We need a three-phase, oil-cooled servo voltage stabilizer, 30 kVA, for small factories on weak mains. Their supply wanders from 340 to 480 V, and within that range (196 to 277 V to neutral) the phases can sit 20 V apart. The machines behind it want 400 V, four-wire, 50 Hz, within 1% on every phase, and a correction of at least 15 V a second on each. It runs day and night indoors, up to 40 °C, in air full of lint, so it can't depend on blowing air through. Keep the oil under 85 °C and the electrical enclosure at IP31. The supply can deliver 10 kA into a fault. If the output goes out of limits or a phase is lost, the load must be cut off. We want to see from the front which phases are live, and only someone with a key or tools should get at live parts.

It has to fit a bay 520 mm wide, 1350 long and 1650 high, and weigh no more than 400 kg filled. Two people should be able to push it over a concrete floor. It also gets lifted from a spreader frame with four upright slings, and any two must carry everything. Wearing contacts have to be changed on site without draining the oil or lifting the works out. Mains and load cables each come through an M40 gland on the left as you face it, 16 mm² cores with M8 lugs.

Plan on 200 a year. It's a middle-priced product: customers compare quotes, but they keep it for many years. We're an ordinary transformer and switchgear maker, with winding, sheet metal, welding, machining, coating and wiring in house, and the usual foundries, moulders, press shops, board makers and electrical wholesalers outside.

# The design

**What the mains asks of each phase**

To neutral, the input runs from 196 to 277 V and the output must be 231 V. Each phase therefore needs about 35 V of boost and 46 V of buck. Full load is 43.3 A. At 340 V in, the input draws 30,000 / (1.73 × 340) = 51 A, or about 52 A with losses.

The phases can differ by 20 V. One motor turning all three regulators could only split that difference, leaving 10 V, or 4%, on two of them. Each phase gets its own regulator, motor and control card.

**Keeping the load current off the brush**

The simplest regulator is a variable autotransformer whose brush carries the load. At 11.7 A/cm², 43.3 A needs 370 mm² of graphite. A brush may bridge only two turns, which limits its mean width to about 3.75 mm, so it would have to be 99 mm long. The track is 37.5 mm wide.

So the ring only feeds a buck-boost transformer, whose secondary is in series with the load. With 104 turns to 38, the brush carries 43.3 × 38/104 = 15.8 A. Two tapered blades, each 18 mm long and together 2.8 to 4.7 mm wide, give 135 mm².

The ring has 220 turns over 330 degrees, tapped 103 turns from neutral. The brush travels 160 degrees each way, or 106.7 turns from the middle. At 340 V in, that gives 113.7 × 0.89 × 38/104 = 37 V of boost. At 480 V in, it gives 99.7 × 1.26 × 38/104 = 46 V of buck. One turn changes the output by at most 0.46 V, or 0.2%.

The ring core works at 1.54 T at 277 V. Its 2.12 mm wire carries at most 15.8 / 3.53 = 4.5 A/mm².

**A track that stays flat**

The blades need turns at one height and one pitch. Moulded end forms have a groove for every turn. On top, the turns are lapped to bare faces 1.6 mm wide. At 1,200 forms a year, a mould tool is easier to justify than cutting 220 grooves in each. The grooves face the mould's opening, and the gate sits in the 30 degrees without grooves.

**Two storeys in a narrow tank**

Three rings of 251 mm and three transformers with coils 129 mm deep would take 1,140 mm end to end. With 215 mm of cabinet in front and 71 mm of drain fittings behind, that passes 1,350 mm. Side by side, ring and coil need 380 mm; the tank walls and 72 mm lifting hooks bring that to 530 mm, over the 520 allowed.

The transformers therefore stand below and the rings above, at 260 mm pitch, in a tank 320 × 900 mm. The cabinet hangs on the front. Its deeper upper part sits over a riser, which also leads the cables in from the tank cover.

**Works that hang from the cover**

A frame bolted into the tank would leave seven power lugs to be made under a closing cover. Instead, the frame hangs from the 4 mm cover by four 30 × 6 mm bars. Every joint under oil is tightened and inspected in the open, then the whole is lowered in. A tapered pin at each end guides the frame and limits its sway.

The cover closes on 5 mm nitrile, squeezed to 4 mm by steel stops, with 28 M8 bolts.

**Brushes within reach**

Over each regulator is a 218 × 114 mm window under a hatch. The hatch lifts off with motor, gears and shaft. With the arm turned to one end of its travel, both brush holders lie in the window. The oil stands 69 mm below the cover's underside and stays in. The brush caps are 3 to 16 mm under oil, so the fitter works with wet tools.

A coupling between drive shaft and brush spindle lets the two stand 2 mm out of line. It is phenolic laminate, which keeps shaft, cover and frame from forming a shorted turn. Its two slots differ in width, so cams and stop always match the brush.

**The drive**

A 60 rpm, 1 N m synchronous motor turns the shaft through 20:80 gears, at 90 degrees or 60 turns a second. Friction of four brushes at 2.3 N is about 0.2 N m, against nearly 4 N m available. Limit switches act at 160 degrees and a hard stop at 163.

**Cutting off safely**

Opening the brush loop alone would leave the series transformer open under load. There is no fuse in the tank. Current transformers on the brush leads and the rings' neutral feed an overcurrent relay, which trips the 63 A main breaker. Relay and trip coil are both fed from phase R, so with R lost a fault in ring Y or B can't fire the trip; they still need a supply that outlasts any one phase. The cards' relays, in series, hold the output contactor.

Six lamps show the phases ahead of the breaker and at the output. The door has two key locks, and clear boxes behind it cover the power studs and the cards' mains side.

**How the pieces are made**

- Tank, cover, riser, hood and cabinet are laser-cut sheet, folded where a fold saves a weld. Frame parts are sawn angle and flat bar.
- Core laminations are stamped: the 15 E packets need about 50 sheets each.
- Wheels are sand-cast iron, with bore, faces and tread turned.
- Terminal boards, hubs and couplings are cut from phenolic laminate, which needs no tooling and insulates in oil.
- Spindles and shafts are C45, ground for their bushes.
- Motors, switchgear, lamps, locks, valves, seals and small transformers are bought.

**Order of assembly**

1. Weld, leak-test and paint the tank; fit wheels and oil fittings.
2. Wind and clamp the transformers and build the regulators.
3. Bolt them into the frame, wire and dry them.
4. Hang the frame from the cover, finish the tank leads, lower it in and bolt down.
5. Fit hatches and drives, shifting each hatch until its coupling runs free.
6. Bolt on the equipped cabinet, wire it and hang the door.
7. Fill, calibrate, and fit the hood and filler cap.

**Check against the brief**

- **Output within 1%:** at 480 V in and no load it comes to 400.5 V. At 340 V and full load I estimate 399 V; to be tested.
- **Correction of 15 V/s:** met. The slowest case, 340 V in, gives 60 × 0.89 × 38/104 = 19.5 V/s.
- **Unequal phases:** met, by three separate drives.
- **Oil under 85 °C:** to be tested. An estimated 600 W over 1.9 m² at 10 W/m²K gives a 32 K rise, so 72 °C, without fans. But that counts the floor and the cover, shut in under the hood; the walls' 1.24 m² alone give 48 K, so 88 °C. What floor and hood really shed must be worked out before release, and fins added to the side walls if it is too little.
- **IP31:** to be tested.
- **10 kA fault:** to be tested. The breaker is rated to break it, but studs, windings and contactor must survive it too, to be worked out first from what the breaker lets through. The output lamps' 0.5 A fuses need a stated breaking capacity.
- **Load cut-off and access:** met by design, with a locked door and a bolted hood; trip settings to be tested.
- **Phase lamps:** met. The input lamps are tapped from the breaker's mains side; behind it, they would be dark with the breaker off while the mains studs stay live. They share the 2 A fuses of the cards' supply, which are rated to break 10 kA and sit in finger-safe holders. The wires up to these fuses, about 0.6 m long, have only the supply's own protection, so they run in a sleeve. With the breaker off, these wires, the fuses, the lamps and the cards' supply transformers stay live, and a label on the door says so.
- **Size:** met without the gland elbows, at 464 × 1,200 × 1,485 mm over hooks and fittings. The elbows stand out past the hooks and may add at most 56 mm to the width, which is to be tried.
- **Mass:** met by estimate, at 340 kg filled.
- **Pushing:** to be tested. Bore friction and rolling add up to about 140 N on smooth concrete.
- **Lifting:** to be tested. With the cabinet in front, a front hook may take about 1,900 N. Its 17 × 8 mm arch, 13 mm off the line of pull, then sees 1,900 × 13 / 385 = 64 MPa in plain bending, and more at the inside of its curve. The welds to the 3 mm wall are to be proof-loaded.
- **Contacts changed on site:** met. Both brush holders come into the 218 × 114 mm window, 69 mm above the oil.
- **Cables:** met for the lugs. Phases and neutral go on M8 studs, and the earth cores on two M8 bolts of the earth bar, as their lugs would lie loose on the M6 bolts of its other ways. Missed for the way in, though there are two M40 holes. The bay leaves at most 83 mm beside the cabinet for glands and cable bends. A five-core cable about 25 mm thick, bent at four times that, takes 100 mm, so the glands must sit on 90-degree M40 elbows, whose fit is to be tried. Still to be worked out are an elbow that five cores get round, and a way to reach the gland plate's lower screws, which an elbow turned down would hide.
- **200 a year at a middle price:** not costed.
- **Many years of use:** not shown. An endurance run must give the wear of brushes and track.

The weak spots are known. The blades touch copper over only 1.6 of each 2.7 mm of pitch, so the real density is about 20 A/cm² on average, and 27 A/cm² where each blade rests on a single turn. Only a heat run in that position will settle it. There is no oil thermostat, level switch or door interlock, which keeps the price down but leaves the oil level to a sight glass. Hot or low oil could start a fire unseen, so a thermostat set below 85 °C and a float switch must each fire the breaker's shunt trip on its own; they need a cable through the cover, with its own gland. This is missed so far: still to be worked out are a place for the float clear of brush arms and leads, the cable's way to the cabinet, and clamps for it, as the overcurrent relay's are all taken. The wheels neither brake nor steer. On a 5% slope its weight pulls with about 167 N, enough to roll it away, so a pair of wheel chocks must go with each machine. If high mains returns while an arm stands at full boost, the output ahead of the contactor can reach 329 V until the arm has run back; the capacitors and sensing transformers are rated for it, but the 240 V motors must bear it for those few seconds, which their maker has yet to be asked.

The model below has no gland elbows, wheel chocks, oil thermostat, float switch or trip supply that outlasts a lost phase R; no release without them.

design.py (build123d, millimetres) builds the pieces and their assembly, and ends with product, the parts list, where each made piece names the folder of its shop programs. Its other words: bodies: what moves as one, the first standing still; joins: how the copies of a body hold; joints: a tree, each at 0 in the pose drawn; stops: copies that meet at the end of a range; loops: pins that close a linkage; couples: gears, screws, belts and cables; followers: pushed along until they touch; rolls: how it runs on the floor; springs: their two ends; order: each copy with the way it comes from, and how far; show: about six seconds of the product at work; along: threaded on before the wire is fixed; yearly: how many are made in a year; spec: the ratings, loads, sizes and flows of such a product; drives: what moves each axis; tools: tool points with their payload; harnesses: wires and cables with their ends, holds and runs, cut to length; fills: oil, gas, sand, potting or vacuum in a vessel, not drawn. Part 1 of 6:

FILE: design.py
"""Three-phase oil-cooled servo voltage stabilizer, 30 kVA, 340 to 480 V in, 400 V out.

x runs across the door, y back from the tank's front wall, z up from the floor.
"""
from math import asin, atan2, copysign, cos, degrees, pi, radians, sin, tan

from build123d import *


# ---- Fasteners: size -> standard sizes
CLEAR = {3: 3.4, 4: 4.5, 5: 5.5, 6: 6.6, 8: 9, 10: 11, 24: 24.5}
FLATS = {4: 7, 6: 10, 8: 13, 10: 16, 20: 24, 22: 27, 24: 36}
HEAD_H = {6: 4, 8: 5.3, 10: 6.4}
NUT_H = {4: 3.2, 6: 5.2, 8: 6.8, 20: 4, 22: 5, 24: 12}
FLANGE_NUT, FLANGE_HEAD = {6: (14.2, 6), 8: (17.9, 8)}, {6: (14.2, 6.6), 8: (18, 8.1)}  # DIN 6923 and DIN 6921
WASHER = {8: (8.4, 16, 1.6), 16: (17, 30, 3)}
LOCK_WASHER = {6: (6.4, 14, 1.5), 8: (8.4, 18, 2), 10: (10.5, 23, 2.5)}  # DIN 6796, pressed flat
PLASTIC_WASHER, WAVE_WASHER = {8: (10.5, 22, 2), 10: (10.5, 20, 2), 12: (12.2, 30, 1.5)}, {10: (10.5, 20, 0.5)}  # the M8 one goes over a sleeve
PAN_HEAD = {3: (5.6, 2.4), 4: (8, 3.1), 5: (9.5, 3.7), 6: (12, 4.6)}
CLINCH_HOLE, CLINCH_BODY = {4: 5.4, 5: 6.4}, {4: 7.9, 5: 8.7}
STANDOFF_HOLE, STANDOFF_L = 4.2, 12
WELD_NUT_HOLE = 10.5
PIN_D, PIN_L, PIN_TIGHT = 4, 28, 0.02
BOSS = {6: (20, 12), 8: (20, 14), 10: (25, 20)}
G_HALF, G_HALF_PITCH = 20.955, 1.814  # ISO 228 G1/2
FINE_PITCH, RELIEF_W, RELIEF_UNDER, RELIEF_OVER = 1.5, 3, 3, 0.4  # M24 and M36 threads; their reliefs, on the diameter

# ---- Tank
TANK_W, TANK_L, TANK_T = 320, 900, 3
TANK_Z, RIM_Z = 65, 575
RIM_W, RIM_T = 25, 5
RIM_BOLT_OUT, RIM_BOLTS_SIDE, RIM_BOLTS_END = 13, 11, 5
HOOK_Y, HOOK_T, HOOK_OUT, HOOK_H, HOOK_HEEL_R = 52, 8, 72, 87, 32
HOOK_EYE, HOOK_THROAT, HOOK_TIP = (46, -17), 18, 38
WHEEL_D, WHEEL_W, WHEEL_X, AXLE_Y = 110, 26, 164, 64
WHEEL_HUB_R, WHEEL_RIM_R, WHEEL_DISH, WHEEL_DRAFT = 17, 44, 7, 2
AXLE_D, WHEEL_BORE, AXLE_END, WHEEL_FLOAT, SPLIT_PIN_D = 20, 16, 202, 0.5, 4
SOCKET_D, SOCKET_L = 32, 20
DRAIN_AT, GLASS_AT = (40, 86), (40, 510)  # x, z on the rear wall
TANK_EARTH_AT = [(-40, 130), (110, 130)]
BRACKET_X, BRACKET_Z, BRACKET_W, BRACKET_H = 100, 420, 50, 56
LEDGE_LEG, LEDGE_L, LEDGE_GAP = 25, 220, 6  # the frame hangs clear of the ledges
GUIDE_Y, GUIDE_D, GUIDE_L, GUIDE_TIP, GUIDE_HOLE = 19, 10, 32, (3, 14), 14

# ---- Cover, riser and hood
GASKET_T, GASKET_SET, COVER_T = 5, 4, 4
GASKET_STOP_D = 12
DECK_Z = RIM_Z + GASKET_SET + COVER_T
STEP_Z = 785
RISER_D, RISER_T, RISER_BOLT = 66, 3, (180, 5)
EAR_X, EAR_W = 194, 36
CABLE_HOLES, CABLE_HOLE_D = [(x, 19) for x in (-65, 0, 65, -130)], 25  # in, neutral and motors, out, signals
CABLE_BAR_H, CABLE_BAR_AT = 25, (26, 680)  # y, z
SHEET = 1.5
EDGE_BREAK, SHORT_EDGE = 0.3, 10  # on the cut edges of the outer panels
HOOD_Y = RISER_D + 1
HOOD_LEDGE, HOOD_BOLT_ROOM = (-9, 14), 17
FOAM_W, FOAM_T, HOOD_SEAL_SET = 12, 17, 11.5  # seals of hood and door
FILLER_AT, NECK_D, NECK_THREAD, CAP_D, CAP_H = (100, 830), 42, 36, 54, 6
NECK_BORE, NECK_THREAD_L, CAP_THREAD_L = 32, 21, 15  # the threads' ends, under the neck's mouth
NECK_LEAD, NECK_LEAD_ANGLE, NECK_LEAD_R = 2, 20, 0.5  # lead-in for the cap's O-ring, ISO 3601-2
CAP_COLLAR = 3  # holds the O-ring below the lead-in
NECK_SEAT_L = CAP_COLLAR + RELIEF_W
VENT, VENT_T, VENT_H, VENT_HOLE = (120, 40), 3, 185, 25  # a box on the cover, inside the hood's end
VENT_Y, VENT_NOTCH, PORT_D = TANK_L - SHEET - 1 - VENT[1] / 2, (114, VENT_H - 2), 18
BREATHER_AT, RELIEF_VALVE_AT = (28, 160), (-28, 105)  # x, and height over the cover
FLAT_BAR, HANGER_L, HANGER_BOLT_Z = (30, 6), 140, (455, 480)
COVER_LUG_L, REAR_LUG_Y, FRONT_LUG_AT = 60, 878, (46, 750)  # the front pair's foot on the riser: y, z
SIGNAL_GLAND_AT, SIGNAL_GLAND, SIGNAL_GLAND_HOLE = (-138, 360), (20, 12, 24), 20.3  # M20 x 1.5, EN 62444: thread, its length, height
FEED_Y, FEED_PITCH, FEED_COUNT = 80, 34, 7
FEED_BOARD, FEED_WINDOW, FEED_CHANNEL, FEED_RECESS = (288, 80, 12), (236, 36), (232, 17.2, 3), (13.5, 1.5)
FEED_FIXINGS = [(x, y) for x in (-132, -51, 51, 132) for y in (-30, 30)]
FEED_COLLAR, FEED_UP, FEED_DOWN = (17, 20), 38, 42  # the collar holds the lug 9 above the earthed fixings
SEAL_T, SEAL_SET = 2, 1.6  # cord of the O-rings, free and under the shaft gland
HATCH_OFFSET, HATCH_WINDOW, HATCH_BAND, HATCH_STUD_OUT = (-20, 13), (218, 114), 24, 14  # from the regulator's axis
HATCH_HOLE, HATCH_Z = 9, DECK_Z + GASKET_SET + COVER_T  # on M6 studs the hatch floats 1.5 each way

# ---- Cabinet and door
CAB_W, CAB_Z, CAB_H = 410, 385, 1100
DOOR_Y, DOOR_RETURN, CAB_FRONT, CAB_LOW_BACK, CAB_BACK = -215, 10, -201, -35, 40
CAB_TOP, CAB_MID = CAB_Z + CAB_H, CAB_Z + CAB_H / 2
LIP, HINGE_LIP = 18, 36
HINGE_IN, HINGE_PITCH, LUG_T, KNUCKLE_L = 6, 440, 8, 25
HINGE_AT = (CAB_W / 2 - HINGE_IN, DOOR_Y + HINGE_IN)
KNUCKLE_D, KNUCKLE_BORE = 2 * (HINGE_IN - SHEET), PIN_D + 0.2
DOOR_SWING = 105
STAY_Z, STAY_DOOR_X, STAY_PIN_OUT, STAY_LUG_L = 418.5, 90, 17, 50
STAY_W, STAY_T, STAY_SLOT_FROM, STAY_PLAY, STAY_BUSH_D, STAY_BUSH_BORE, STAY_FLANGE = 20, 3, 80, 0.4, 10, 6.2, (20, 2)
STAY_PAD, STAY_SPRING = PLASTIC_WASHER[10][2], 0.7  # friction washer, and room for the wave washer
STAY_NECK = STAY_T + 2 * STAY_PAD + STAY_SPRING
STIFFENER_X, STIFFENER_W, STIFFENER_H, STIFFENER_L = -182, 20, 30, 880
LOCK_X, LOCK_PITCH, LOCK_D, LOCK_REACH = -174, 952, 34, 25
LOCK_GRIP = CAB_FRONT + SHEET - DOOR_Y
PANEL_HOLE = 22.5  # IEC 60947-5-1, for 22 mm devices
LAMP_Z, LAMP_GROUP_X, LAMP_PITCH, LAMP_D = 1427, 59, 30, 26
LEGEND_Z, LEGEND = 1409.5, (28, 8, 1.5)
WARNING_Z, WARNING = 850, (100, 30, 0.5)  # what stays live with the breaker off
DISPLAY_Z, DISPLAY_PLATE, DISPLAY_SCREWS = 1296, (160, 204), (142, 178)
DISPLAY_CUTOUT = (122, 166)
BEZEL, KEYPAD, KEYPAD_UP = (116, 162, 2), (104, 96, 0.5), 14
LCD_AT, LCD_WINDOW = (-8, 40), (46, 26)
LED_AT = [(28, 52), (28, 42), (28, 32)]
KEY_AT, KEY_D = [(x, -2) for x in (-33, -11, 11, 33)], 10
DISPLAY_BOARD, DISPLAY_POSTS, DISPLAY_PLUG = (110, 110), (98, 98), (32, -48)
BREAKER_Z, BREAKER_NOSE = 922, (38, 80, 8)
GLAND_AT, GLAND_PLATE, GLAND_SCREWS = (-120, 482), (134, 114), (115, 93)
GLAND_PITCH, GLAND_HOLE = 66, 40.3  # for M40 x 1.5 cable glands, EN 62444
GLAND_WINDOW = (120, 70)
DOOR_EARTH_AT, CAB_EARTH_AT, COVER_EARTH_AT = (120, 540), (39, -130), (20, 22)

# ---- Frame in the tank
PHASE_PITCH = 260
PHASE_Y = [TANK_L / 2 + k * PHASE_PITCH for k in (-1, 0, 1)]
LEG, LEG_T = 30, 3
FRAME_X, FRAME_Y, RAIL_HOLE_X = 115, 40, 98
LOW_RAIL_Z, TOP_RAIL_Z = 103, 335
LEAD_POST_H, LEAD_POST_T, LEAD_POST_SCREWS, LEAD_TIE_Z = 235, 10, 16, 538
CLEAT, LINE_LEAD_X, LEAD_SLOT = (216, 18, 10), -14, (7, 12)
FRAME_TOP_Z, SLING_HOLE, SLING_HOLE_IN = 520, 12, (16, 20)  # from the post's heel and from its top
FRAME_POST_H = FRAME_TOP_Z - LOW_RAIL_Z + LEG

# ---- Buck-boost transformer: EI 192, primary of 2.65 wire, series winding of 6 x 2.5 strip
PRIMARY_TURNS, SERIES_TURNS = 104, 38
TONGUE, STACK, PACKETS, TIE_X = 64, 70, 5, 80
CORE_H = 2.5 * TONGUE
FORMER_PLAY, FORMER_T, COIL_BUILD, BARRIER_T, CHEEK_T = 0.5, 2, 12.5, 1, 4
CLAMP_HOLE_OUT, CLAMP_PAD_T, TIE_SLEEVE = 17, 1, (8.2, 10)
TIE_HOLE = TIE_SLEEVE[1] + 0.5
COIL_BOARD, COIL_STUD_OUT, COIL_STUD_X = (226, 60, 5), 32, (-80, -58, -36, 60)  # tap, brush, series in, series out

# ---- Regulator; z from the base's underside
RING_X, RING_TURNS, RING_WIRE, BARE_FACE = 15, 220, 2.12, 1.6
TAP_OFF = 7  # turns from the middle toward neutral: 37 V of boost at 340 V in, 46 V of buck at 480 V in
RING_OD, RING_ID, RING_H, RING_EDGE = 238, 142, 80, 1
FORM_PLAY = 1  # round the core, inside and outside, and short of its middle plane
FORM_OD, FORM_ID = RING_OD + 2 * FORM_PLAY, RING_ID - 2 * FORM_PLAY  # of the hollow
FORM_T, FORM_DRAFT, WIRE_OUT, WIRE_IN, WOUND_ARC = 3, 0.4, 2.5, 4.5, 330  # the turns build 2.5 in one layer, 4.5 in two
FORM_LAND, FORM_TRACK, FORM_BEVEL, TURN_GROOVE = 2.5, 6.5, 2, (1.8, 0.6)  # land and track are heights over the core
FORM_RIB_R, FORM_RIB_W, TURN_PITCH = (114, 99), 2, WOUND_ARC / RING_TURNS
BASE_T, BASE_BACK, BASE_FRONT, BASE_L, BASE_BOLT_Y = 4, -126, 99, 240, 110
TAB_X, TAB_W, TAB_H, TAB_SCREWS = -134, 90, 40, [(-30, 28), (30, 28)]
RING_BOARD_T, RING_STUDS = 5, [(-60, 78), (-30, 62), (30, 62), (0, 100)]  # line, tap, neutral, brush
BOARD_WING, BOARD_STEP, BOARD_POST = (-112, 86, 116), (-72, 68), (30, 190)  # end, lower and upper edge; corner; width and top
SIGNAL_TIE_AT, NEUTRAL_TIE_AT = (30, 150), (30, 176)
BRUSH_CT_AT, BRUSH_CT, BRUSH_CT_SCREWS = (-87, 100), (28, 13, 12), 38  # outside, window, thickness
TRACK_RISE, TRACK_RAMP, TRACK_EDGE, COLLECTOR_R = 1, (78, 85), 3, 46  # inside the ramp the turns lie two deep
WINDING_R = FORM_OD / 2 + FORM_T + WIRE_OUT
TRACK_R = (TRACK_RAMP[1] + WINDING_R - TRACK_EDGE) / 2
SEAT_D, SEAT_T, COIL_CLAMP_D, COIL_CLAMP_T, SPIGOT_H, RING_PAD = 160, 4, 160, 8, 8, (138, 154)
LAND_H = RING_H + 2 * (FORM_LAND + WIRE_IN)
RING_Z = BASE_T + SEAT_T + GASKET_SET + LAND_H / 2
TRACK_Z, COIL_CLAMP_Z = RING_Z + LAND_H / 2 + TRACK_RISE, RING_Z + LAND_H / 2 + GASKET_SET
COLLECTOR_Z = COIL_CLAMP_Z + COIL_CLAMP_T
COLLECTOR_OD, COLLECTOR_ID, COLLECTOR_T, COLLECTOR_SCREW_R, STRAP_W = 150, 74, 2, 68, 16
POST_D, POST_THREAD, POST_FOOT, POST_SHOULDER, POST_TOP = 36, 24, -14, round(COIL_CLAMP_Z - SPIGOT_H), 132
SHAFT_D, SHAFT_PLAY, SHAFT_FLAT = 12, 0.05, 1
SPINDLE_PLAY, SPINDLE_FLOAT = 0.09, 0.4  # pressing closes the bushes by half the play
BUSH_OD, BUSH_L, BUSH_FLANGE, BUSH_TIGHT = 16, 15, (22, 2), 0.05
CLIP_GROOVE = (9, 1.15)  # DIN 6799
HUB_Z = POST_TOP + BUSH_FLANGE[1] + SPINDLE_FLOAT
HUB_FLANGE, HUB_D, HUB_H, HUB_PIN_Z, HUB_SCREW_R = (56, 10), 30, 30, 23, 22
ARM_T, ARM_EDGE = 4, [(-64, 22, 5), (-16, 44, 20), (74, 36, 20), (124, 18, 4)]
BRUSH_W, BRUSH_PITCH = {"track": 18, "collector": 12}, {"track": 19.5, "collector": 14}
BRUSH_T, BRUSH_L, BRUSH_OUT, BRUSH_PLAY, BRUSH_KEY, BLADE_L, PIGTAIL_HOLE = 8, 30, 3, 0.1, 2, 15, (3, 8)
HOLDER, HOLDER_L, HOLDER_PLAY, HOLDER_TAP = {"track": (42, 25), "collector": (32, 25)}, 47, 0.2, 8
BRUSH_CAP_T, BRUSH_CAP_SLOT, BRUSH_CAP_SCREWS = 2, 3.4, 17
BRUSH_SPRING_D, BRUSH_SPRING_WIRE, BRUSH_SPRING_COILS, BRUSH_SPRING_FREE, BRUSH_SPRING_BORE = 8.5, 0.55, 19, 44, 9
BRUSH_LIFT, PIGTAIL_REACH = 2, (42, 28)  # from a brush to its screw: toward the spindle, and aside
BRUSH_SPRING_L = HOLDER_L + BRUSH_OUT - BRUSH_L
DOG_Z, DOG_D, SPINDLE_TOP = 184, 7, 194
COUPLING_Z, COUPLING_D, COUPLING_L, COUPLING_PIN_Z = 170, 28, 60, 49
COUPLING_BORE, COUPLING_BORE_L, COUPLING_PIN_HOLE = 16, (28, 23), 4.1  # depth from below and from above
COUPLING_SLOT_L, COUPLING_SLOT_PLAY, COUPLING_MOUTH, COUPLING_CONE = 21, 0.2, 12, 3
COUPLING_END_PLAY = 0.5  # between the drive shaft's end and the floor of the upper bore

# ---- Servo drive; z from the hatch's top
MODULE, GEAR_TEETH, PINION_TEETH, BACKLASH = 1.5, 80, 20, 0.15
MOTOR_X = -MODULE * (GEAR_TEETH + PINION_TEETH) / 2
GLAND_TOP, GLAND_FOOT, LIP_SEAL = 16, -18, (22, 7)
GLAND_FLAT, GLAND_STEP_D = 11, 30
LIP_SEAL_Z = GLAND_TOP - LIP_SEAL[1] - 1
GLAND_BUSH, PLATE_BUSH, PLATE_BUSH_FLANGE = (16, 20), (18, 8), (24, 3)  # ISO 2795, sintered and oil-filled
GEAR_HUB, GEAR_W, PINION_HUB, PINION_W = (32, 12.5), 10, (24, 12), 12
PILLAR_FLATS, PILLAR_TAP, PILLAR_L, PILLAR_AT = 14, 14, 54, [(x, y) for x in (-110, 48) for y in (-55, 55)]
MOTOR_PLATE_T, MOTOR_PLATE_HOLE = 5, 7.5  # the shaft places the plate before its bolts are tightened
MOTOR_Z = PILLAR_L + MOTOR_PLATE_T
MOTOR_FLANGE, MOTOR_HOLES, MOTOR_D, MOTOR_L, MOTOR_PILOT, MOTOR_SHAFT = (84, 6), 70, 82, 76, 36, (10, 30)
STOP_R, STOP_PIN_D, STOP_POST_D, STOP_POST_L = 34, 6, 14, 12
SWEEP = 160  # to the limit switches; the stop pin meets its post 3 degrees further on
CAM_R, CAM_LIFT, CAM_T = 20, 1.5, 8
CAM_DWELL, CAM_TRIP, CAM_FOOT = 8, 12.5, 19  # degrees from the middle of the nose; the switch trips at 1 of lift
SWITCH, SWITCH_X, SWITCH_HOLES = (16, 28, 10), 32, [(-5.15, -11.1), (5.15, 11.1)]
SWITCH_TAB, STRIP, STRIP_WAYS, MOUNT_X = 9, (40, 18), (-17, -4, 4, 17), 143
CAPACITOR_AT, STRIP_AT, STRIP_SCREWS = (24, -48), (0, 52), 20
PLATE_EARTH_AT, DRIVE_EARTH_AT = [(-88, 55), (-60, 55)], (-130, 120)  # strap and motor's lead on the plate; the strap's boss on the cover

# ---- Gear in the cabinet; places are x, z
PLATE_W, PLATE_T, PLATE_GAP, PLATE_BOLT_IN = 330, 2, BOSS[8][1], 15
UPPER_PLATE_Z, LOWER_PLATE_Z = (830, 1455), (445, 770)
UPPER_PLATE_Y = CAB_BACK - SHEET - PLATE_GAP - PLATE_T
LOWER_PLATE_Y = CAB_LOW_BACK - SHEET - PLATE_GAP - PLATE_T
BREAKER, BREAKER_Y, BREAKER_POLE, BREAKER_SCREWS = (75, 130, 60), -149, 25, (25, 111)
BREAKER_GRIP, TOGGLE_PIVOT, TOGGLE_THROW = 35, 42, 30
BRIDGE_W, BRIDGE_H, BRIDGE_FOOT, BRIDGE_SCREWS = 224, 140, 24, (250, 100)
RELAY_AT, RELAY, RELAY_BODY, RELAY_SCREWS, RELAY_PITCH = (-81, 950), (54, 80, 58), 56, 68, 6
SHUNT_LEADS_AT = (968, 30)  # on the breaker's left side: z, and over its base
TIE_UP, TIE_SLOT, TIE_BRIDGE = (135, 110, 85), (8, 4), 12
CONTACTOR_AT, CONTACTOR, CONTACTOR_POLE = (92, 1110), (56, 122, 116), 18
CONTACTOR_BODY, CONTACTOR_CLAMP_UP, BREAKER_CLAMP_UP, CLAMP_DEPTH = 96, 70, 24, 14
CONTACTOR_SCREWS = [(-20, -55), (20, 55)]
ENTRY_D, ENTRY_DEPTH, BREAKER_TAP_UP, CONTACTOR_TAP_UP, WIRE_UP = 4.4, 5, 9, 52, 22  # control wires
RAIL_AT, RAIL_L, RAIL_H, RAIL_SLOTS, RAIL_SLOT_PITCH = (-51, 1125), 224, 7.5, 8, 25
FUSE, LAMP_FUSE, BLOCK, END_STOP = (18, 80), (8, 66), (6.2, 46), (8, 46)  # pitch, height
RAIL_ROW = [("End stop", END_STOP, 1), ("Fuse holder", FUSE, 3), ("Neutral block", BLOCK, 6), ("Terminal block", BLOCK, 6),
            ("Fuse holder", FUSE, 3), ("Fuse terminal", LAMP_FUSE, 3), ("End stop", END_STOP, 1)]
BLOCK_DEEP, JUMPER_PIN = 40, (3, 12)
TRANSFORMER_Z, SUPPLY_ASIDE, SUPPLY_CORE, SENSE_ASIDE, SENSE_CORE = 1268, -64, 48, -28, 42  # a pair below each card
CARD_MID_X, CARD_Z, CARD_PITCH, CARD, CARD_POSTS = 22, 1365, 94, (90, 110), (80, 100)
BOARD_T, BOARD_CORNER, BOARD_HOLE = 1.6, 2, 3.2
CARD_PLUGS = {"J1": (-24, 49), "J2": (24, 49), "J3": (-36.5, -38), "J4": (0, 49)}  # bus in, bus out, volts, amps
CARD_CLAMPS, CARD_CLAMP_Y, CARD_CLAMP_PITCH = ("TRIP IN", "TRIP OUT", "BOOST", "LINE", "BUCK"), -49, 7.5
GUARD_AT, GUARD, GUARD_FIXINGS, GUARD_HOLE, TRIMMER_AT = (3, 1307), (328, 150, 3), [(-135, 1345), (145, 1269)], 6, (-36, -22.5)
GUARD_GAP, GUARD_OVER_CARDS, GUARD_OVER_WIRES = 8, 17, 36  # where the guards' returns end, over the plate
DUCT, DUCT_Z, DUCT_L, DUCT_PITCH, DUCT_SCREWS, DUCT_WALL, DUCT_CATCH = (30, 40), 1212, 320, 20, 240, 1.5, 0.5
LOOM_ARM_AT, LOOM_ARM_H, LOOM_ARM_L, LOOM_ARM_T, LOOM_ARM_SCREWS = (134, 1135), 70, 210, 3, 44
LOOM_LANES, LOOM_TIE_UP, LOOM_DROP = {"lamps": (23, 197), "bus": (3, 175)}, 100, -25  # height on the arm, and where each hangs down
TERMINAL_Z, TERMINAL_PITCH, TERMINAL_BOARD, TERMINAL_FIXINGS = 600, 36, (324, 50, 10), 300
BOARD_PILLAR_L, SHROUD, SHROUD_SLOT = 30, (334, 104, 3), (10, 8)  # a cable slot's width, and its end behind the front
CT_Z, CT_SCREWS, CT_WINDOW_UP = 705, 44, 30
EARTH_Z, EARTH_BAR, EARTH_FIXINGS, EARTH_PITCH, EARTH_WAYS = 490, (220, 20, 10), 196, 26, 6

# ---- Patterns
RIM_BOLT_X, RIM_BOLT_Y = TANK_W / 2 + RIM_BOLT_OUT, TANK_L / 2 + RIM_BOLT_OUT
SIDE_BOLT_Y = [RIM_BOLT_Y * (2 * k / (RIM_BOLTS_SIDE - 1) - 1) for k in range(RIM_BOLTS_SIDE)]
END_BOLT_X = [RIM_BOLT_X * (2 * k / (RIM_BOLTS_END - 1) - 1) for k in range(1, RIM_BOLTS_END - 1)]
RIM_BOLTS = [(s * RIM_BOLT_X, TANK_L / 2 + y) for s in (-1, 1) for y in SIDE_BOLT_Y]
RIM_BOLTS += [(x, TANK_L / 2 + s * RIM_BOLT_Y) for s in (-1, 1) for x in END_BOLT_X]
GASKET_STOPS = [(s * RIM_BOLT_X, TANK_L / 2 + y) for s in (-1, 1) for y in SIDE_BOLT_Y[::2]] + [(0, TANK_L / 2 + s * RIM_BOLT_Y) for s in (-1, 1)]
COVER_BOLTS = [(x, y) for x, y in GASKET_STOPS if y > HOOD_Y and (y < TANK_L or not x)]  # these stay when the hood comes off
HOOD_BOLTS = [p for p in RIM_BOLTS if p[1] > HOOD_Y and p not in COVER_BOLTS]
RISER_BOLTS = [(s * RISER_BOLT[0], RISER_BOLT[1]) for s in (-1, 1)]
HATCH_AT = [(RING_X + HATCH_OFFSET[0], y + HATCH_OFFSET[1]) for y in PHASE_Y]
HATCH = [side + 2 * HATCH_BAND for side in HATCH_WINDOW]
HATCH_STUD_X, HATCH_STUD_Y = [side / 2 + HATCH_STUD_OUT for side in HATCH_WINDOW]
HATCH_HOLES = [(k * HATCH_STUD_X / 3, s * HATCH_STUD_Y) for k in (-3, -1, 1, 3) for s in (-1, 0, 1) if s or abs(k) == 3]
HATCH_STUDS = [(x + u, y + v) for x, y in HATCH_AT for u, v in HATCH_HOLES]
FEED_STUDS = [(u, FEED_Y + v) for u, v in FEED_FIXINGS]
FEED_X = [(k - (FEED_COUNT - 1) / 2) * FEED_PITCH for k in range(FEED_COUNT)]  # in R Y B, N, out R Y B
TERMINAL_X = [(k - 3.5) * TERMINAL_PITCH for k in range(8)]  # in R Y B N, out N R Y B
EARTH_X = [(k - (EARTH_WAYS - 1) / 2) * EARTH_PITCH for k in range(EARTH_WAYS)]
CARD_X = [CARD_MID_X + k * CARD_PITCH for k in (-1, 0, 1)]
SUPPLY_AT, SENSE_AT = [[(x + aside, TRANSFORMER_Z) for x in CARD_X] for aside in (SUPPLY_ASIDE, SENSE_ASIDE)]
DUCT_SLOTS = range((DUCT_PITCH - DUCT_L) // 2, DUCT_L // 2, DUCT_PITCH)
LOCK_Z = [CAB_MID + s * LOCK_PITCH / 2 for s in (1, -1)]
HINGE_Z = [CAB_MID + k * HINGE_PITCH for k in (-1, 0, 1)]
LAMP_X = {colour: [s * LAMP_GROUP_X + k * LAMP_PITCH for s in (-1, 1)] for k, colour in enumerate(("Red", "Yellow", "Blue"), -1)}


# ======== Features. A sketch across X has the axes y, z; across Y x, z; across Z x, y.
CUT = Mode.SUBTRACT


def corners(width, height, at=(0, 0)):
    return [(at[0] + u * width / 2, at[1] + v * height / 2) for u in (-1, 1) for v in (-1, 1)]


def pair(apart, at=(0, 0), angle=0):
    return [(at[0] + s * apart / 2 * cos(radians(angle)), at[1] + s * apart / 2 * sin(radians(angle))) for s in (-1, 1)]


def around(radius, count, start=0):
    return [(radius * cos(radians(start + 360 * k / count)), radius * sin(radians(start + 360 * k / count))) for k in range(count)]


def outline(*points):
    """A sketch through corners (u, v), or (u, v, radius) where rounded."""
    with BuildSketch() as sketch:
        Polygon(*[p[:2] for p in points], align=None)
        for u, v, radius in [p for p in points if len(p) == 3]:
            fillet(sketch.vertices().sort_by_distance((u, v, 0))[0], radius)
    return sketch.sketch


def oblong(width, height, radius=0, at=((0, 0),)):
    with BuildSketch() as sketch:
        with Locations(*at):
            if radius:
                RectangleRounded(width, height, radius)
            else:
                Rectangle(width, height)
    return sketch.sketch


def span(u0, u1, v0, v1, radius=0):
    return oblong(abs(u1 - u0), abs(v1 - v0), radius, [((u0 + u1) / 2, (v0 + v1) / 2)])


def discs(diameter, at=((0, 0),)):
    with BuildSketch() as sketch:
        with Locations(*at):
            Circle(diameter / 2)
    return sketch.sketch


def hexagon(flats):
    with BuildSketch() as sketch:
        RegularPolygon(flats / 2, 6, major_radius=False)
    return sketch.sketch


def angle_section(leg, u=1, v=1):
    """Equal angle with its heel at the origin and its legs toward u and v."""
    return outline(*[(a * u, b * v) for a, b in ((0, 0), (leg, 0), (leg, LEG_T), (LEG_T, LEG_T), (LEG_T, leg), (0, leg))])


def folded(thickness, *points):
    """Section of a sheet that lies left of the line through the points; square bends, inside radius one thickness."""
    line = [Vector(*p) for p in points]
    ways = [(b - a).normalized() for a, b in zip(line, line[1:])]
    lefts = [Vector(-w.Y, w.X) * thickness for w in ways]
    near, far = [(line[0],)], [(line[0] + lefts[0],)]
    for k, corner in enumerate(line[1:-1]):
        outside = ways[k].cross(ways[k + 1]).Z > 0
        near.append((corner, thickness * (2 if outside else 1)))
        far.append((corner + lefts[k] + lefts[k + 1], thickness * (1 if outside else 2)))
    ring = near + [(line[-1],), (line[-1] + lefts[-1],)] + far[::-1]
    return outline(*[(p.X, p.Y, *radius) for p, *radius in ring])


def spur(teeth):
    """Involute teeth of 20 degrees, the first on +x."""
    pitch_r = MODULE * teeth / 2
    base_r, tip_r, root_r = pitch_r * cos(radians(20)), pitch_r + MODULE, pitch_r - 1.25 * MODULE

    def half_tooth(r):
        roll = max((r / base_r) ** 2 - 1, 0) ** 0.5
        return 90 / teeth + degrees(tan(radians(20)) - radians(20) - roll + asin(roll * base_r / r) - BACKLASH / 2 / pitch_r)

    def point(r, tooth, side):
        return around(r, 1, 360 * tooth / teeth + side * half_tooth(r))[0]

    start_r = max(base_r, root_r)
    radii = [start_r + (tip_r - start_r) * k / 4 for k in range(5)]
    with BuildSketch() as sketch:
        with BuildLine():
            for tooth in range(teeth):
                for side in (-1, 1):
                    Spline(*[point(r, tooth, side) for r in radii])
                    if root_r < base_r:
                        Line(point(root_r, tooth, side), point(base_r, tooth, side))
                RadiusArc(point(tip_r, tooth, -1), point(tip_r, tooth, 1), -tip_r)
                RadiusArc(point(root_r, tooth, 1), point(root_r, tooth + 1, -1), -root_r)
        make_face()
    return sketch.sketch


def pad(sketch, start, end, axis="Z", mode=Mode.ADD):
    """Extrudes the sketch along an axis, in the part that is being built."""
    low, high = sorted((start, end))
    plane = {"X": Plane.YZ.offset(low), "Y": Plane.XZ.offset(-high), "Z": Plane.XY.offset(low)}[axis]
    extrude(plane * sketch, high - low, dir=plane.z_dir, mode=mode)


def pocket(sketch, start, end, axis="Z"):
    pad(sketch, start, end, axis, CUT)


def spin(*points, arc=360, mode=Mode.ADD):
    """Revolves the section through (r, z) about z, evenly to both sides of +x."""
    revolve(Rot(Z=-arc / 2 if arc < 360 else 0) * (Plane.XZ * outline(*points)), Axis.Z, arc, mode=mode)


def break_edges(panel, thickness):
    """Breaks a panel's cut edges on both sides. Round holes and short ends are drawn square"""
    cut = [face for face in panel.faces().filter_by(GeomType.PLANE) if 2 * face.area < thickness * face.outer_wire().length]
    chamfer([edge for face in cut for edge in face.edges() if edge.length > SHORT_EDGE], EDGE_BREAK)


def hex_body(flats, start, end):
    """A hexagon with its corners chamfered at both faces."""
    pad(hexagon(flats), start, end)
    for z, way in ((start, 1), (end, -1)):
        spin((0.49 * flats, z), (0.6 * flats, z), (0.6 * flats, z + way * 0.075 * flats), mode=CUT)


def flanged_hex(flats, across, high):
    hex_body(flats, 0, high)
    spin((0, 0), (across / 2, 0), (across / 2, 1.2), (flats / 2 - 0.5, 2.4), (0, 2.4))


def hex_bar(flats, start, end):
    """A length of hexagon bar, chamfered at 30 degrees on the lathe."""
    land, corner = flats / 2 - 0.5, flats / 2 / cos(radians(30)) + 0.5
    pad(hexagon(flats), start, end)
    for z, way in ((start, 1), (end, -1)):
        spin((land, z), (corner, z), (corner, z + way * (corner - land) * tan(radians(30))), mode=CUT)


def blind_thread(size, core, mouth, depth):
    """A tapped hole on the axis; the core drill goes 4 deeper and ends in its point."""
    way = 1 if depth > 0 else -1
    end, floor = mouth + depth, mouth + depth + 4 * way
    spin((0, mouth), (size / 2, mouth), (size / 2, end), (core / 2, end), (core / 2, floor), (0, floor + way * core / 2 / tan(radians(59))), mode=CUT)


def shank(size, length):
    tip = min(0.12 * size, 0.6)
    spin((0, 0), (size / 2, 0), (size / 2, tip - length), (size / 2 - tip, -length), (0, -length))


# ======== Standard parts
def make_bolt(size, length):
    with BuildPart() as bolt:
        hex_body(FLATS[size], 0, HEAD_H[size])
        shank(size, length)
    return bolt.part


def make_screw(size, length):
    across, high = PAN_HEAD[size]
    with BuildPart() as screw:
        spin((0, 0), (across / 2, 0), (across / 2, high, 0.55 * high), (0, high))
        shank(size, length)
        pocket(oblong(size, size / 4) + oblong(size / 4, size), high / 2, high)
    return screw.part


def make_set_screw(size, length):
    with BuildPart() as screw:
        shank(size, length)
        pocket(hexagon(size / 2), -0.4 * length, 0)
    return screw.part


def make_nut(size):
    with BuildPart() as nut:
        hex_body(FLATS[size], 0, NUT_H[size])
        pocket(discs(size), 0, NUT_H[size])
    return nut.part


def make_flange_nut(size):
    with BuildPart() as nut:
        flanged_hex(FLATS[size], *FLANGE_NUT[size])
        pocket(discs(size), 0, FLANGE_NUT[size][1])
    return nut.part


def make_flange_bolt(size, length):
    with BuildPart() as bolt:
        flanged_hex(FLATS[size], *FLANGE_HEAD[size])
        shank(size, length)
    return bolt.part


def make_combi_bolt(size, length):
    _, outside, thick = LOCK_WASHER[size]
    with BuildPart() as bolt:
        hex_body(FLATS[size], 0, HEAD_H[size])
        pad(discs(outside), -thick, 0)
        shank(size, length)
    return bolt.part


def make_combi_nut(size):
    _, outside, thick = LOCK_WASHER[size]
    with BuildPart() as nut:
        pad(discs(outside), 0, thick)
        hex_body(FLATS[size], thick, thick + NUT_H[size])
        pocket(discs(size), 0, thick + NUT_H[size])
    return nut.part


def make_lock_nut(size):
    with BuildPart() as nut:
        hex_body(FLATS[size], 0, NUT_H[size])
        spin((0, 0), (0.47 * FLATS[size], 0), (0.47 * FLATS[size], 1.35 * NUT_H[size], 0.7), (0, 1.35 * NUT_H[size]))
        pocket(discs(size), 0, 2 * size)
    return nut.part


def make_washer(size, series=WASHER):
    bore, outside, thick = series[size]
    with BuildPart() as washer:
        pad(discs(outside) - discs(bore), 0, thick)
    return washer.part


def make_stud(size, length):
    with BuildPart() as stud:
        pad(discs(size), 0, length)
        chamfer(stud.edges().sort_by(Axis.Z)[-1], 0.6)
    return stud.part


def make_collar_stud(length):
    """Its collar limits a gasket's squeeze to a fifth."""
    with BuildPart() as stud:
        pad(discs(6), 0, GASKET_SET + length)
        chamfer(stud.edges().sort_by(Axis.Z)[-1], 0.6)
        pad(discs(GASKET_STOP_D), 0, GASKET_SET)
    return stud.part


def make_o_ring(bore):
    with BuildPart() as seal:
        Torus((bore + SEAL_T) / 2, SEAL_T / 2)
    return seal.part


def make_sintered_bush(outside, length, flange=None):
    with BuildPart() as bush:
        pad(discs(outside + BUSH_TIGHT), 0, length)
        if flange:
            pad(discs(flange[0]), 0, flange[1])
        pocket(discs(SHAFT_D), 0, length)
        chamfer(bush.edges().group_by(Axis.Z)[-1], 0.4)
    return bush.part


def make_weld_nut():
    with BuildPart() as nut:
        pad(hexagon(14) - discs(8), 0, 6.5)
        pad(discs(WELD_NUT_HOLE - 0.1) - discs(CLEAR[8]), -0.9, 0)
    return nut.part


def make_clinch_nut(size):
    bore, neck, body = size / 2, CLINCH_HOLE[size] / 2, CLINCH_BODY[size] / 2
    with BuildPart() as nut:
        spin((bore, -0.9), (neck, -0.9), (neck, 0), (body, 0), (body, 2), (bore, 2))
    return nut.part


def make_standoff():
    with BuildPart() as standoff:
        pad(discs(STANDOFF_HOLE) - discs(3), 0, STANDOFF_L)
    return standoff.part


def make_dowel(size, length):
    with BuildPart() as dowel:
        pad(discs(size), 0, length)
        chamfer(dowel.edges().filter_by(GeomType.CIRCLE), size / 10)
    return dowel.part


def make_split_pin():
    """ISO 1234, through the axle along z, with its legs spread."""
    reach = WHEEL_BORE / 2 + 0.3
    with BuildPart() as pin:
        pad(discs(3.7), -reach, reach + 1)
        pad(discs(7.4, [(0, reach + 3.5)]) - discs(3.6, [(0, reach + 3.5)]), -1.5, 1.5, "X")
        for side in (-1, 1):
            pad(outline((0, 0.5 - reach), (side * 1.8, 0.5 - reach), (side * 5.5, -reach - 5.5), (side * 4, -reach - 6.5)), -1.5, 1.5, "X")
    return pin.part


def make_e_clip():
    with BuildPart() as clip:
        pad(discs(18.5) - discs(9) - span(0, 10, -3.8, 3.8), 0, 1.1)
    return clip.part


# ======== Tank
def wall_blank():
    """One long side and one end, about the tank's middle."""
    x, y = TANK_W / 2, TANK_L / 2
    pad(folded(TANK_T, (-x, y - TANK_T), (-x, -y), (x, -y)), 0, RIM_Z - TANK_Z)


def make_front_wall(deburred=True):
    with BuildPart() as wall:
        wall_blank()
        if deburred:
            break_edges(wall, TANK_T)
    return wall.part


def make_rear_wall(deburred=True):
    with BuildPart() as wall:
        wall_blank()
        pocket(discs(PORT_D, [(-x, z - TANK_Z) for x, z in (DRAIN_AT, GLASS_AT)]), -TANK_L / 2, 0, "Y")
        if deburred:
            break_edges(wall, TANK_T)
    return wall.part


def make_tank_floor():
    x, y = TANK_W / 2 - TANK_T, TANK_L / 2 - TANK_T
    with BuildPart() as floor:
        pad(outline((-x, -y, TANK_T), (x, -y), (x, y, TANK_T), (-x, y)), 0, TANK_T)
    return floor.part


def make_side_rim():
    with BuildPart() as bar:
        pad(span(0, RIM_W, -RIM_T, 0), -TANK_L / 2 - RIM_W, TANK_L / 2 + RIM_W, "Y")
        pocket(discs(CLEAR[8], [(RIM_BOLT_OUT, y) for y in SIDE_BOLT_Y]), -RIM_T, 0)
    return bar.part


def make_end_rim():
    with BuildPart() as bar:
        pad(span(0, RIM_W, -RIM_T, 0), -TANK_W / 2, TANK_W / 2, "X")
        pocket(discs(CLEAR[8], [(x, RIM_BOLT_OUT) for x in END_BOLT_X]), -RIM_T, 0)
    return bar.part


def make_lifting_hook():
    """Its back lies under the rim; the bill arches up beside it."""
    (x, z), throat = HOOK_EYE, HOOK_THROAT / 2
    arch = HOOK_OUT - x
    with BuildSketch() as profile:
        with Locations(HOOK_EYE):
            Circle(arch)
            Circle(throat, mode=CUT)
        add(span(0, HOOK_OUT, z, -HOOK_H), mode=CUT)
        add(outline((0, 0), (x - throat, 0), (x - throat, -HOOK_H, HOOK_HEEL_R), (0, -HOOK_H)))
        add(outline((x + throat, z), (x + throat, -HOOK_TIP, 8), (HOOK_OUT, -HOOK_TIP, 8), (HOOK_OUT, z)))
    with BuildPart() as hook:
        pad(profile.sketch, -HOOK_T / 2, HOOK_T / 2, "Y")
    return hook.part


def make_ledge():
    with BuildPart() as ledge:
        pad(angle_section(LEDGE_LEG, 1, -1), -LEDGE_L / 2, LEDGE_L / 2, "X")
    return ledge.part


def make_guide_pin():  # finds the frame as it is lowered, and keeps it from swaying
    tip, taper = GUIDE_TIP
    with BuildPart() as pin:
        spin((0, 0), (GUIDE_D / 2, 0), (GUIDE_D / 2, GUIDE_L - taper), (tip / 2, GUIDE_L), (0, GUIDE_L))
    return pin.part


def make_cabinet_bracket():
    z = BRACKET_H / 2
    with BuildPart() as bracket:
        pad(folded(TANK_T, (0, z), (CAB_LOW_BACK, z), (CAB_LOW_BACK, -z), (0, -z)), -BRACKET_W / 2, BRACKET_W / 2, "X")
        pocket(discs(WELD_NUT_HOLE), CAB_LOW_BACK, 0, "Y")
    return bracket.part


def make_pipe_socket():  # ISO 228 G1/2 inside
    with BuildPart() as socket:
        pad(discs(SOCKET_D) - discs(G_HALF), 0, SOCKET_L)
        chamfer(socket.edges().group_by(Axis.Z)[-1].sort_by(SortBy.RADIUS)[-1], 1)
    return socket.part


SPLIT_PIN_X = WHEEL_X + WHEEL_W + WHEEL_FLOAT + WASHER[16][2] + SPLIT_PIN_D / 2


def make_axle():
    journal = (WHEEL_BORE - 0.1) / 2
    half = [(AXLE_D / 2, WHEEL_X), (journal, WHEEL_X), (journal, AXLE_END - 1), (journal - 1, AXLE_END), (0, AXLE_END)]
    with BuildPart() as axle:
        spin(*half, *[(r, -z) for r, z in half[::-1]])
        pocket(discs(SPLIT_PIN_D, pair(2 * SPLIT_PIN_X, angle=90)), -AXLE_D, AXLE_D, "X")
    return axle.part


def wheel_dish(stock=0):
    """The hollow between hub and rim, from a face with that much stock on it."""
    lean = WHEEL_DRAFT * stock / WHEEL_DISH
    return [(WHEEL_HUB_R - lean, -stock), (WHEEL_HUB_R + WHEEL_DRAFT, WHEEL_DISH, 3), (WHEEL_RIM_R - WHEEL_DRAFT, WHEEL_DISH, 3), (WHEEL_RIM_R + lean, -stock)]


def make_wheel():
    """Cast with a dished web; tread, faces and bore are turned."""
    side = [(WHEEL_BORE / 2, 0.5), (WHEEL_BORE / 2 + 0.5, 0), *wheel_dish(), (WHEEL_D / 2, 0, 5)]
    with BuildPart() as wheel:
        spin(*side, *[(r, WHEEL_W - z, *radius) for r, z, *radius in side[::-1]])
    return wheel.part


VALVE_STEM, VALVE_NECK, VALVE_L = 22, 22, 44


def make_drain_valve():  # G1/2 male to female, along z from the socket's face
    with BuildPart() as valve:
        pad(discs(G_HALF), -12, 0)
        pad(hexagon(25), 0, VALVE_L)
        pad(discs(31), 9, 35)
        pad(discs(14, [(0, VALVE_STEM)]), 0, VALVE_NECK, "Y")
        pocket(discs(14), -12, VALVE_L)
        pocket(discs(G_HALF), 32, VALVE_L)
        pocket(discs(8.1, [(0, VALVE_STEM)]), 0, VALVE_NECK, "Y")
        with Locations((0, 0, VALVE_STEM)):
            Sphere(10.05, mode=CUT)
    return valve.part


def make_drain_lever():  # ball, stem and lever, shut
    with BuildPart() as lever:
        Sphere(10)
        pad(discs(8), 0, VALVE_NECK + 7, "Y")
        pad(span(-9, 80, -8, 8, 7), VALVE_NECK, VALVE_NECK + 3, "Y")
        pocket(discs(12), -11, 11, "X")
    return lever.part


def make_drain_plug():  # G1/2; it holds the oil if the lever is knocked
    with BuildPart() as plug:
        pad(discs(G_HALF), -10, 0)
        hex_body(24, 0, 7)
        pocket(discs(14), -10, 0)
    return plug.part


def make_relief_valve():  # G1/2, with a ring of outlets under its cap
    with BuildPart() as valve:
        pad(discs(G_HALF), -12, 0)
        pad(hexagon(27), 0, 10)
        spin((0, 10), (11, 10), (11, 24), (15, 24), (15, 40, 3), (0, 40))
        pocket(discs(15), -12, 8)
        pocket(discs(5, around(11, 6)), 14, 22)
    return valve.part


def make_breather():  # G1/2 banjo; the jar of gel hangs along -y
    with BuildPart() as breather:
        pad(discs(G_HALF), -12, 0)
        pad(hexagon(27), 0, 10)
        pad(discs(24), 10, 42)
        pad(discs(20, [(0, 28)]), -24, 0, "Y")
        for across, top, bottom in ((54, -24, -36), (48, -36, -116), (54, -116, -126), (36, -126, -146)):
            pad(discs(across, [(0, 28)]), top, bottom, "Y")
        pocket(discs(12), -12, 8)
    return breather.part


def make_sight_glass():  # G1/2
    with BuildPart() as glass:
        pad(discs(G_HALF), -10, 0)
        pad(hexagon(27), 0, 8)
        pocket(discs(16), -10, 3)
        pocket(discs(18), 6, 8)
    return glass.part


# ======== Cover, riser, hood
def rim_outline():
    return span(-TANK_W / 2 - RIM_W, TANK_W / 2 + RIM_W, -RIM_W, TANK_L + RIM_W, 2)


def make_cover_gasket():
    with BuildPart() as gasket:
        pad(rim_outline(), 0, GASKET_T)
        pocket(oblong(TANK_W - 2 * TANK_T, TANK_L - 2 * TANK_T, TANK_T, [(0, TANK_L / 2)]), 0, GASKET_T)
        pocket(discs(CLEAR[8], RIM_BOLTS) + discs(GASKET_STOP_D + 1, GASKET_STOPS), 0, GASKET_T)
    return gasket.part


def make_gasket_stop():  # round every second bolt, it limits the squeeze to a fifth
    with BuildPart() as stop:
        pad(discs(GASKET_STOP_D) - discs(CLEAR[8]), 0, GASKET_SET)
    return stop.part

def make_tank_cover(deburred=True):
    with BuildPart() as cover:
        pad(rim_outline(), 0, COVER_T)
        pocket(discs(CLEAR[8], RIM_BOLTS), 0, COVER_T)
        pocket(oblong(*FEED_WINDOW, 6, [(0, FEED_Y)]), 0, COVER_T)
        pocket(discs(NECK_BORE, [FILLER_AT]) + discs(VENT_HOLE, [(0, VENT_Y)]) + discs(SIGNAL_GLAND_HOLE, [SIGNAL_GLAND_AT]), 0, COVER_T)
        pocket(oblong(*HATCH_WINDOW, 12, HATCH_AT), 0, COVER_T)
        if deburred:
            break_edges(cover, COVER_T)
    return cover.part


def make_hanger():  # the frame hangs from the cover by four
    with BuildPart() as hanger:
        pad(oblong(*FLAT_BAR[::-1]), -HANGER_L, 0)
        pocket(discs(CLEAR[8], [(0, z - DECK_Z + COVER_T) for z in HANGER_BOLT_Z]), -FLAT_BAR[1], FLAT_BAR[1], "X")
    return hanger.part


def make_cover_lug():  # four lift the cover with all that hangs from it
    with BuildPart() as lug:
        pad(oblong(*FLAT_BAR[::-1]), 0, COVER_LUG_L)
        pocket(discs(SLING_HOLE, [(0, COVER_LUG_L - FLAT_BAR[0] / 2)]), -FLAT_BAR[1], FLAT_BAR[1], "X")
    return lug.part


def make_vent_stack():
    """Breather and relief valve open into it far above the oil; what splashes in runs back through the cover."""
    with BuildPart() as stack:
        pad(oblong(*VENT, 2 * VENT_T) - oblong(*[side - 2 * VENT_T for side in VENT], VENT_T), 0, VENT_H)
        pocket(discs(PORT_D, [BREATHER_AT, RELIEF_VALVE_AT]), 0, VENT[1], "Y")
    return stack.part


def make_vent_lid():  # it leaves half the wall free for a corner weld
    with BuildPart() as lid:
        pad(oblong(*[side - VENT_T for side in VENT], 1.5 * VENT_T), 0, VENT_T)
    return lid.part


def make_signal_gland():  # M20 x 1.5, EN 62444
    size, long, high = SIGNAL_GLAND
    with BuildPart() as gland:
        pad(discs(size), -long, high)
        fillet(gland.edges().sort_by(Axis.Z)[-1], 3)
        hex_body(FLATS[size], 0, 5)
        hex_body(FLATS[size], 10, high - 4)
        pocket(discs(8), -long, high)  # its insert has a hole for each cable
    return gland.part


def make_hatch():
    """It lifts off with its drive, and lays the regulator's brushes open; the flat keeps the shaft gland from turning."""
    with BuildPart() as hatch:
        pad(Pos(*HATCH_OFFSET) * (oblong(*HATCH, 8) - discs(HATCH_HOLE, HATCH_HOLES)), 0, COVER_T)
        pocket(discs(CLEAR[24]) - span(-12, 12, GLAND_FLAT + 0.2, 13), 0, COVER_T)
    return hatch.part


def make_hatch_gasket():
    with BuildPart() as gasket:
        pad(oblong(*HATCH, 8) - oblong(*HATCH_WINDOW, 12) - discs(GASKET_STOP_D + 1, HATCH_HOLES), 0, GASKET_T)
    return gasket.part


def make_riser(deburred=True):
    x = TANK_W / 2
    with BuildPart() as riser:
        pad(folded(RISER_T, (-x, RISER_D), (-x, 0), (x, 0), (x, RISER_D)), 0, STEP_Z - RISER_T - DECK_Z)
        if deburred:
            break_edges(riser, RISER_T)
    return riser.part


def make_riser_top(deburred=True):
    front, back = RISER_BOLT[1] - EAR_W / 2, RISER_BOLT[1] + EAR_W / 2
    half = [(EAR_X, front, 5), (EAR_X, back, 5), (TANK_W / 2, back, 3), (TANK_W / 2, RISER_D)]
    with BuildPart() as top:
        pad(outline(*half, *[(-x, *rest) for x, *rest in half[::-1]]), 0, RISER_T)
        pocket(discs(CLEAR[8], RISER_BOLTS), 0, RISER_T)
        pocket(discs(CABLE_HOLE_D + 7, CABLE_HOLES), 0, RISER_T)
        if deburred:
            break_edges(top, RISER_T)
    return top.part


def make_cable_bar():  # slotted for ties above the feed-through studs
    half = TANK_W / 2 - RISER_T
    with BuildPart() as bar:
        pad(oblong(2 * half, CABLE_BAR_H), 0, RISER_T)
        pocket(oblong(*TIE_SLOT[::-1], 1, [p for x in FEED_X for p in pair(FEED_PITCH / 2, (x, 0))]), 0, RISER_T)
    return bar.part


HOOD_SEAL_HALF = TANK_W / 2 - RISER_T - 0.5


def make_hood_ledge():  # hangs from the riser's top, and laps under the hood's front edge
    front, back = HOOD_LEDGE
    with BuildPart() as ledge:
        pad(folded(SHEET, (front, HOOD_SEAL_SET + SHEET - RISER_T), (front, -SHEET), (back, -SHEET)), -HOOD_SEAL_HALF, HOOD_SEAL_HALF, "X")
    return ledge.part


def make_hood_seal():  # keeps drips off the live studs below the seam
    with BuildPart() as seal:
        pad(span(-HOOD_SEAL_HALF, HOOD_SEAL_HALF, 0, FOAM_W), 0, FOAM_T)
    return seal.part


HOOD_H = STEP_Z - DECK_Z


def hood_holes():
    return discs(CLEAR[8], HOOD_BOLTS) + discs(HOOD_BOLT_ROOM, COVER_BOLTS)


def make_hood(deburred=True):
    x = TANK_W / 2
    with BuildPart() as hood:
        pad(folded(SHEET, (x + RIM_W, SHEET), (x, SHEET), (x, HOOD_H), (-x, HOOD_H), (-x, SHEET), (-x - RIM_W, SHEET)), HOOD_Y, TANK_L, "Y")
        pocket(hood_holes(), 0, SHEET)
        pocket(discs(NECK_D + 3, [FILLER_AT]), HOOD_H - SHEET, HOOD_H)
        if deburred:
            break_edges(hood, SHEET)
    return hood.part


def make_hood_end(deburred=True):
    """Closes the hood's rear; its foot runs out to the rim's corners. The vent stack stands behind its notch."""
    x, bend = TANK_W / 2 - SHEET, 2 * SHEET
    with BuildPart() as end:
        pad(folded(SHEET, (RIM_W, SHEET), (0, SHEET), (0, HOOD_H - SHEET)), -x, x, "X")
        fillet(end.edges().filter_by(Axis.Y).group_by(Axis.Z)[-1], SHEET)
        pad(span(-TANK_W / 2 - RIM_W, TANK_W / 2 + RIM_W, bend, RIM_W, 2), 0, SHEET)
        pocket(Pos(0, -TANK_L) * hood_holes(), 0, SHEET)
        pocket(oblong(VENT_NOTCH[0], 2 * VENT_NOTCH[1], 6), -SHEET, RIM_W, "Y")
        if deburred:
            break_edges(end, SHEET)
    return end.part


NECK_H = HOOD_H + 0.5


def make_filler_neck():  # M36 x 1.5 in its top
    """A cone with rounded edges leads the cap's O-ring into the plain seat above the thread."""
    floor, seat, seat_z = NECK_H - NECK_THREAD_L, (NECK_THREAD + RELIEF_OVER) / 2, NECK_H - NECK_SEAT_L
    mouth = seat + NECK_LEAD * tan(radians(NECK_LEAD_ANGLE))
    with BuildPart() as neck:
        spin((NECK_BORE / 2, 0), (NECK_D / 2, 0), (NECK_D / 2, NECK_H), (mouth, NECK_H, NECK_LEAD_R), (seat, NECK_H - NECK_LEAD, NECK_LEAD_R),
             (seat, seat_z), (NECK_BORE / 2, seat_z))
        pocket(discs(NECK_THREAD), floor, seat_z)
        pocket(discs(NECK_THREAD + RELIEF_OVER), floor, floor + RELIEF_W)
    return neck.part


def make_filler_cap():
    """Its rim is knurled; an O-ring lies in the thread's relief, under a plain collar."""
    r, relief = NECK_THREAD / 2, (NECK_THREAD - RELIEF_UNDER) / 2
    with BuildPart() as cap:
        spin((0, -CAP_THREAD_L), (r - 1, -CAP_THREAD_L), (r, 1 - CAP_THREAD_L), (r, -NECK_SEAT_L), (relief, -NECK_SEAT_L), (relief, -CAP_COLLAR),
             (r, -CAP_COLLAR), (r, 0), (CAP_D / 2, 0), (CAP_D / 2, CAP_H - 1), (CAP_D / 2 - 1, CAP_H), (0, CAP_H))
    return cap.part


# ======== Cabinet; z from its middle
def cabinet_profile():
    z, step = CAB_H / 2, STEP_Z - CAB_MID
    return [(CAB_FRONT, -z), (CAB_LOW_BACK, -z), (CAB_LOW_BACK, step), (CAB_BACK, step), (CAB_BACK, z), (CAB_FRONT, z)]
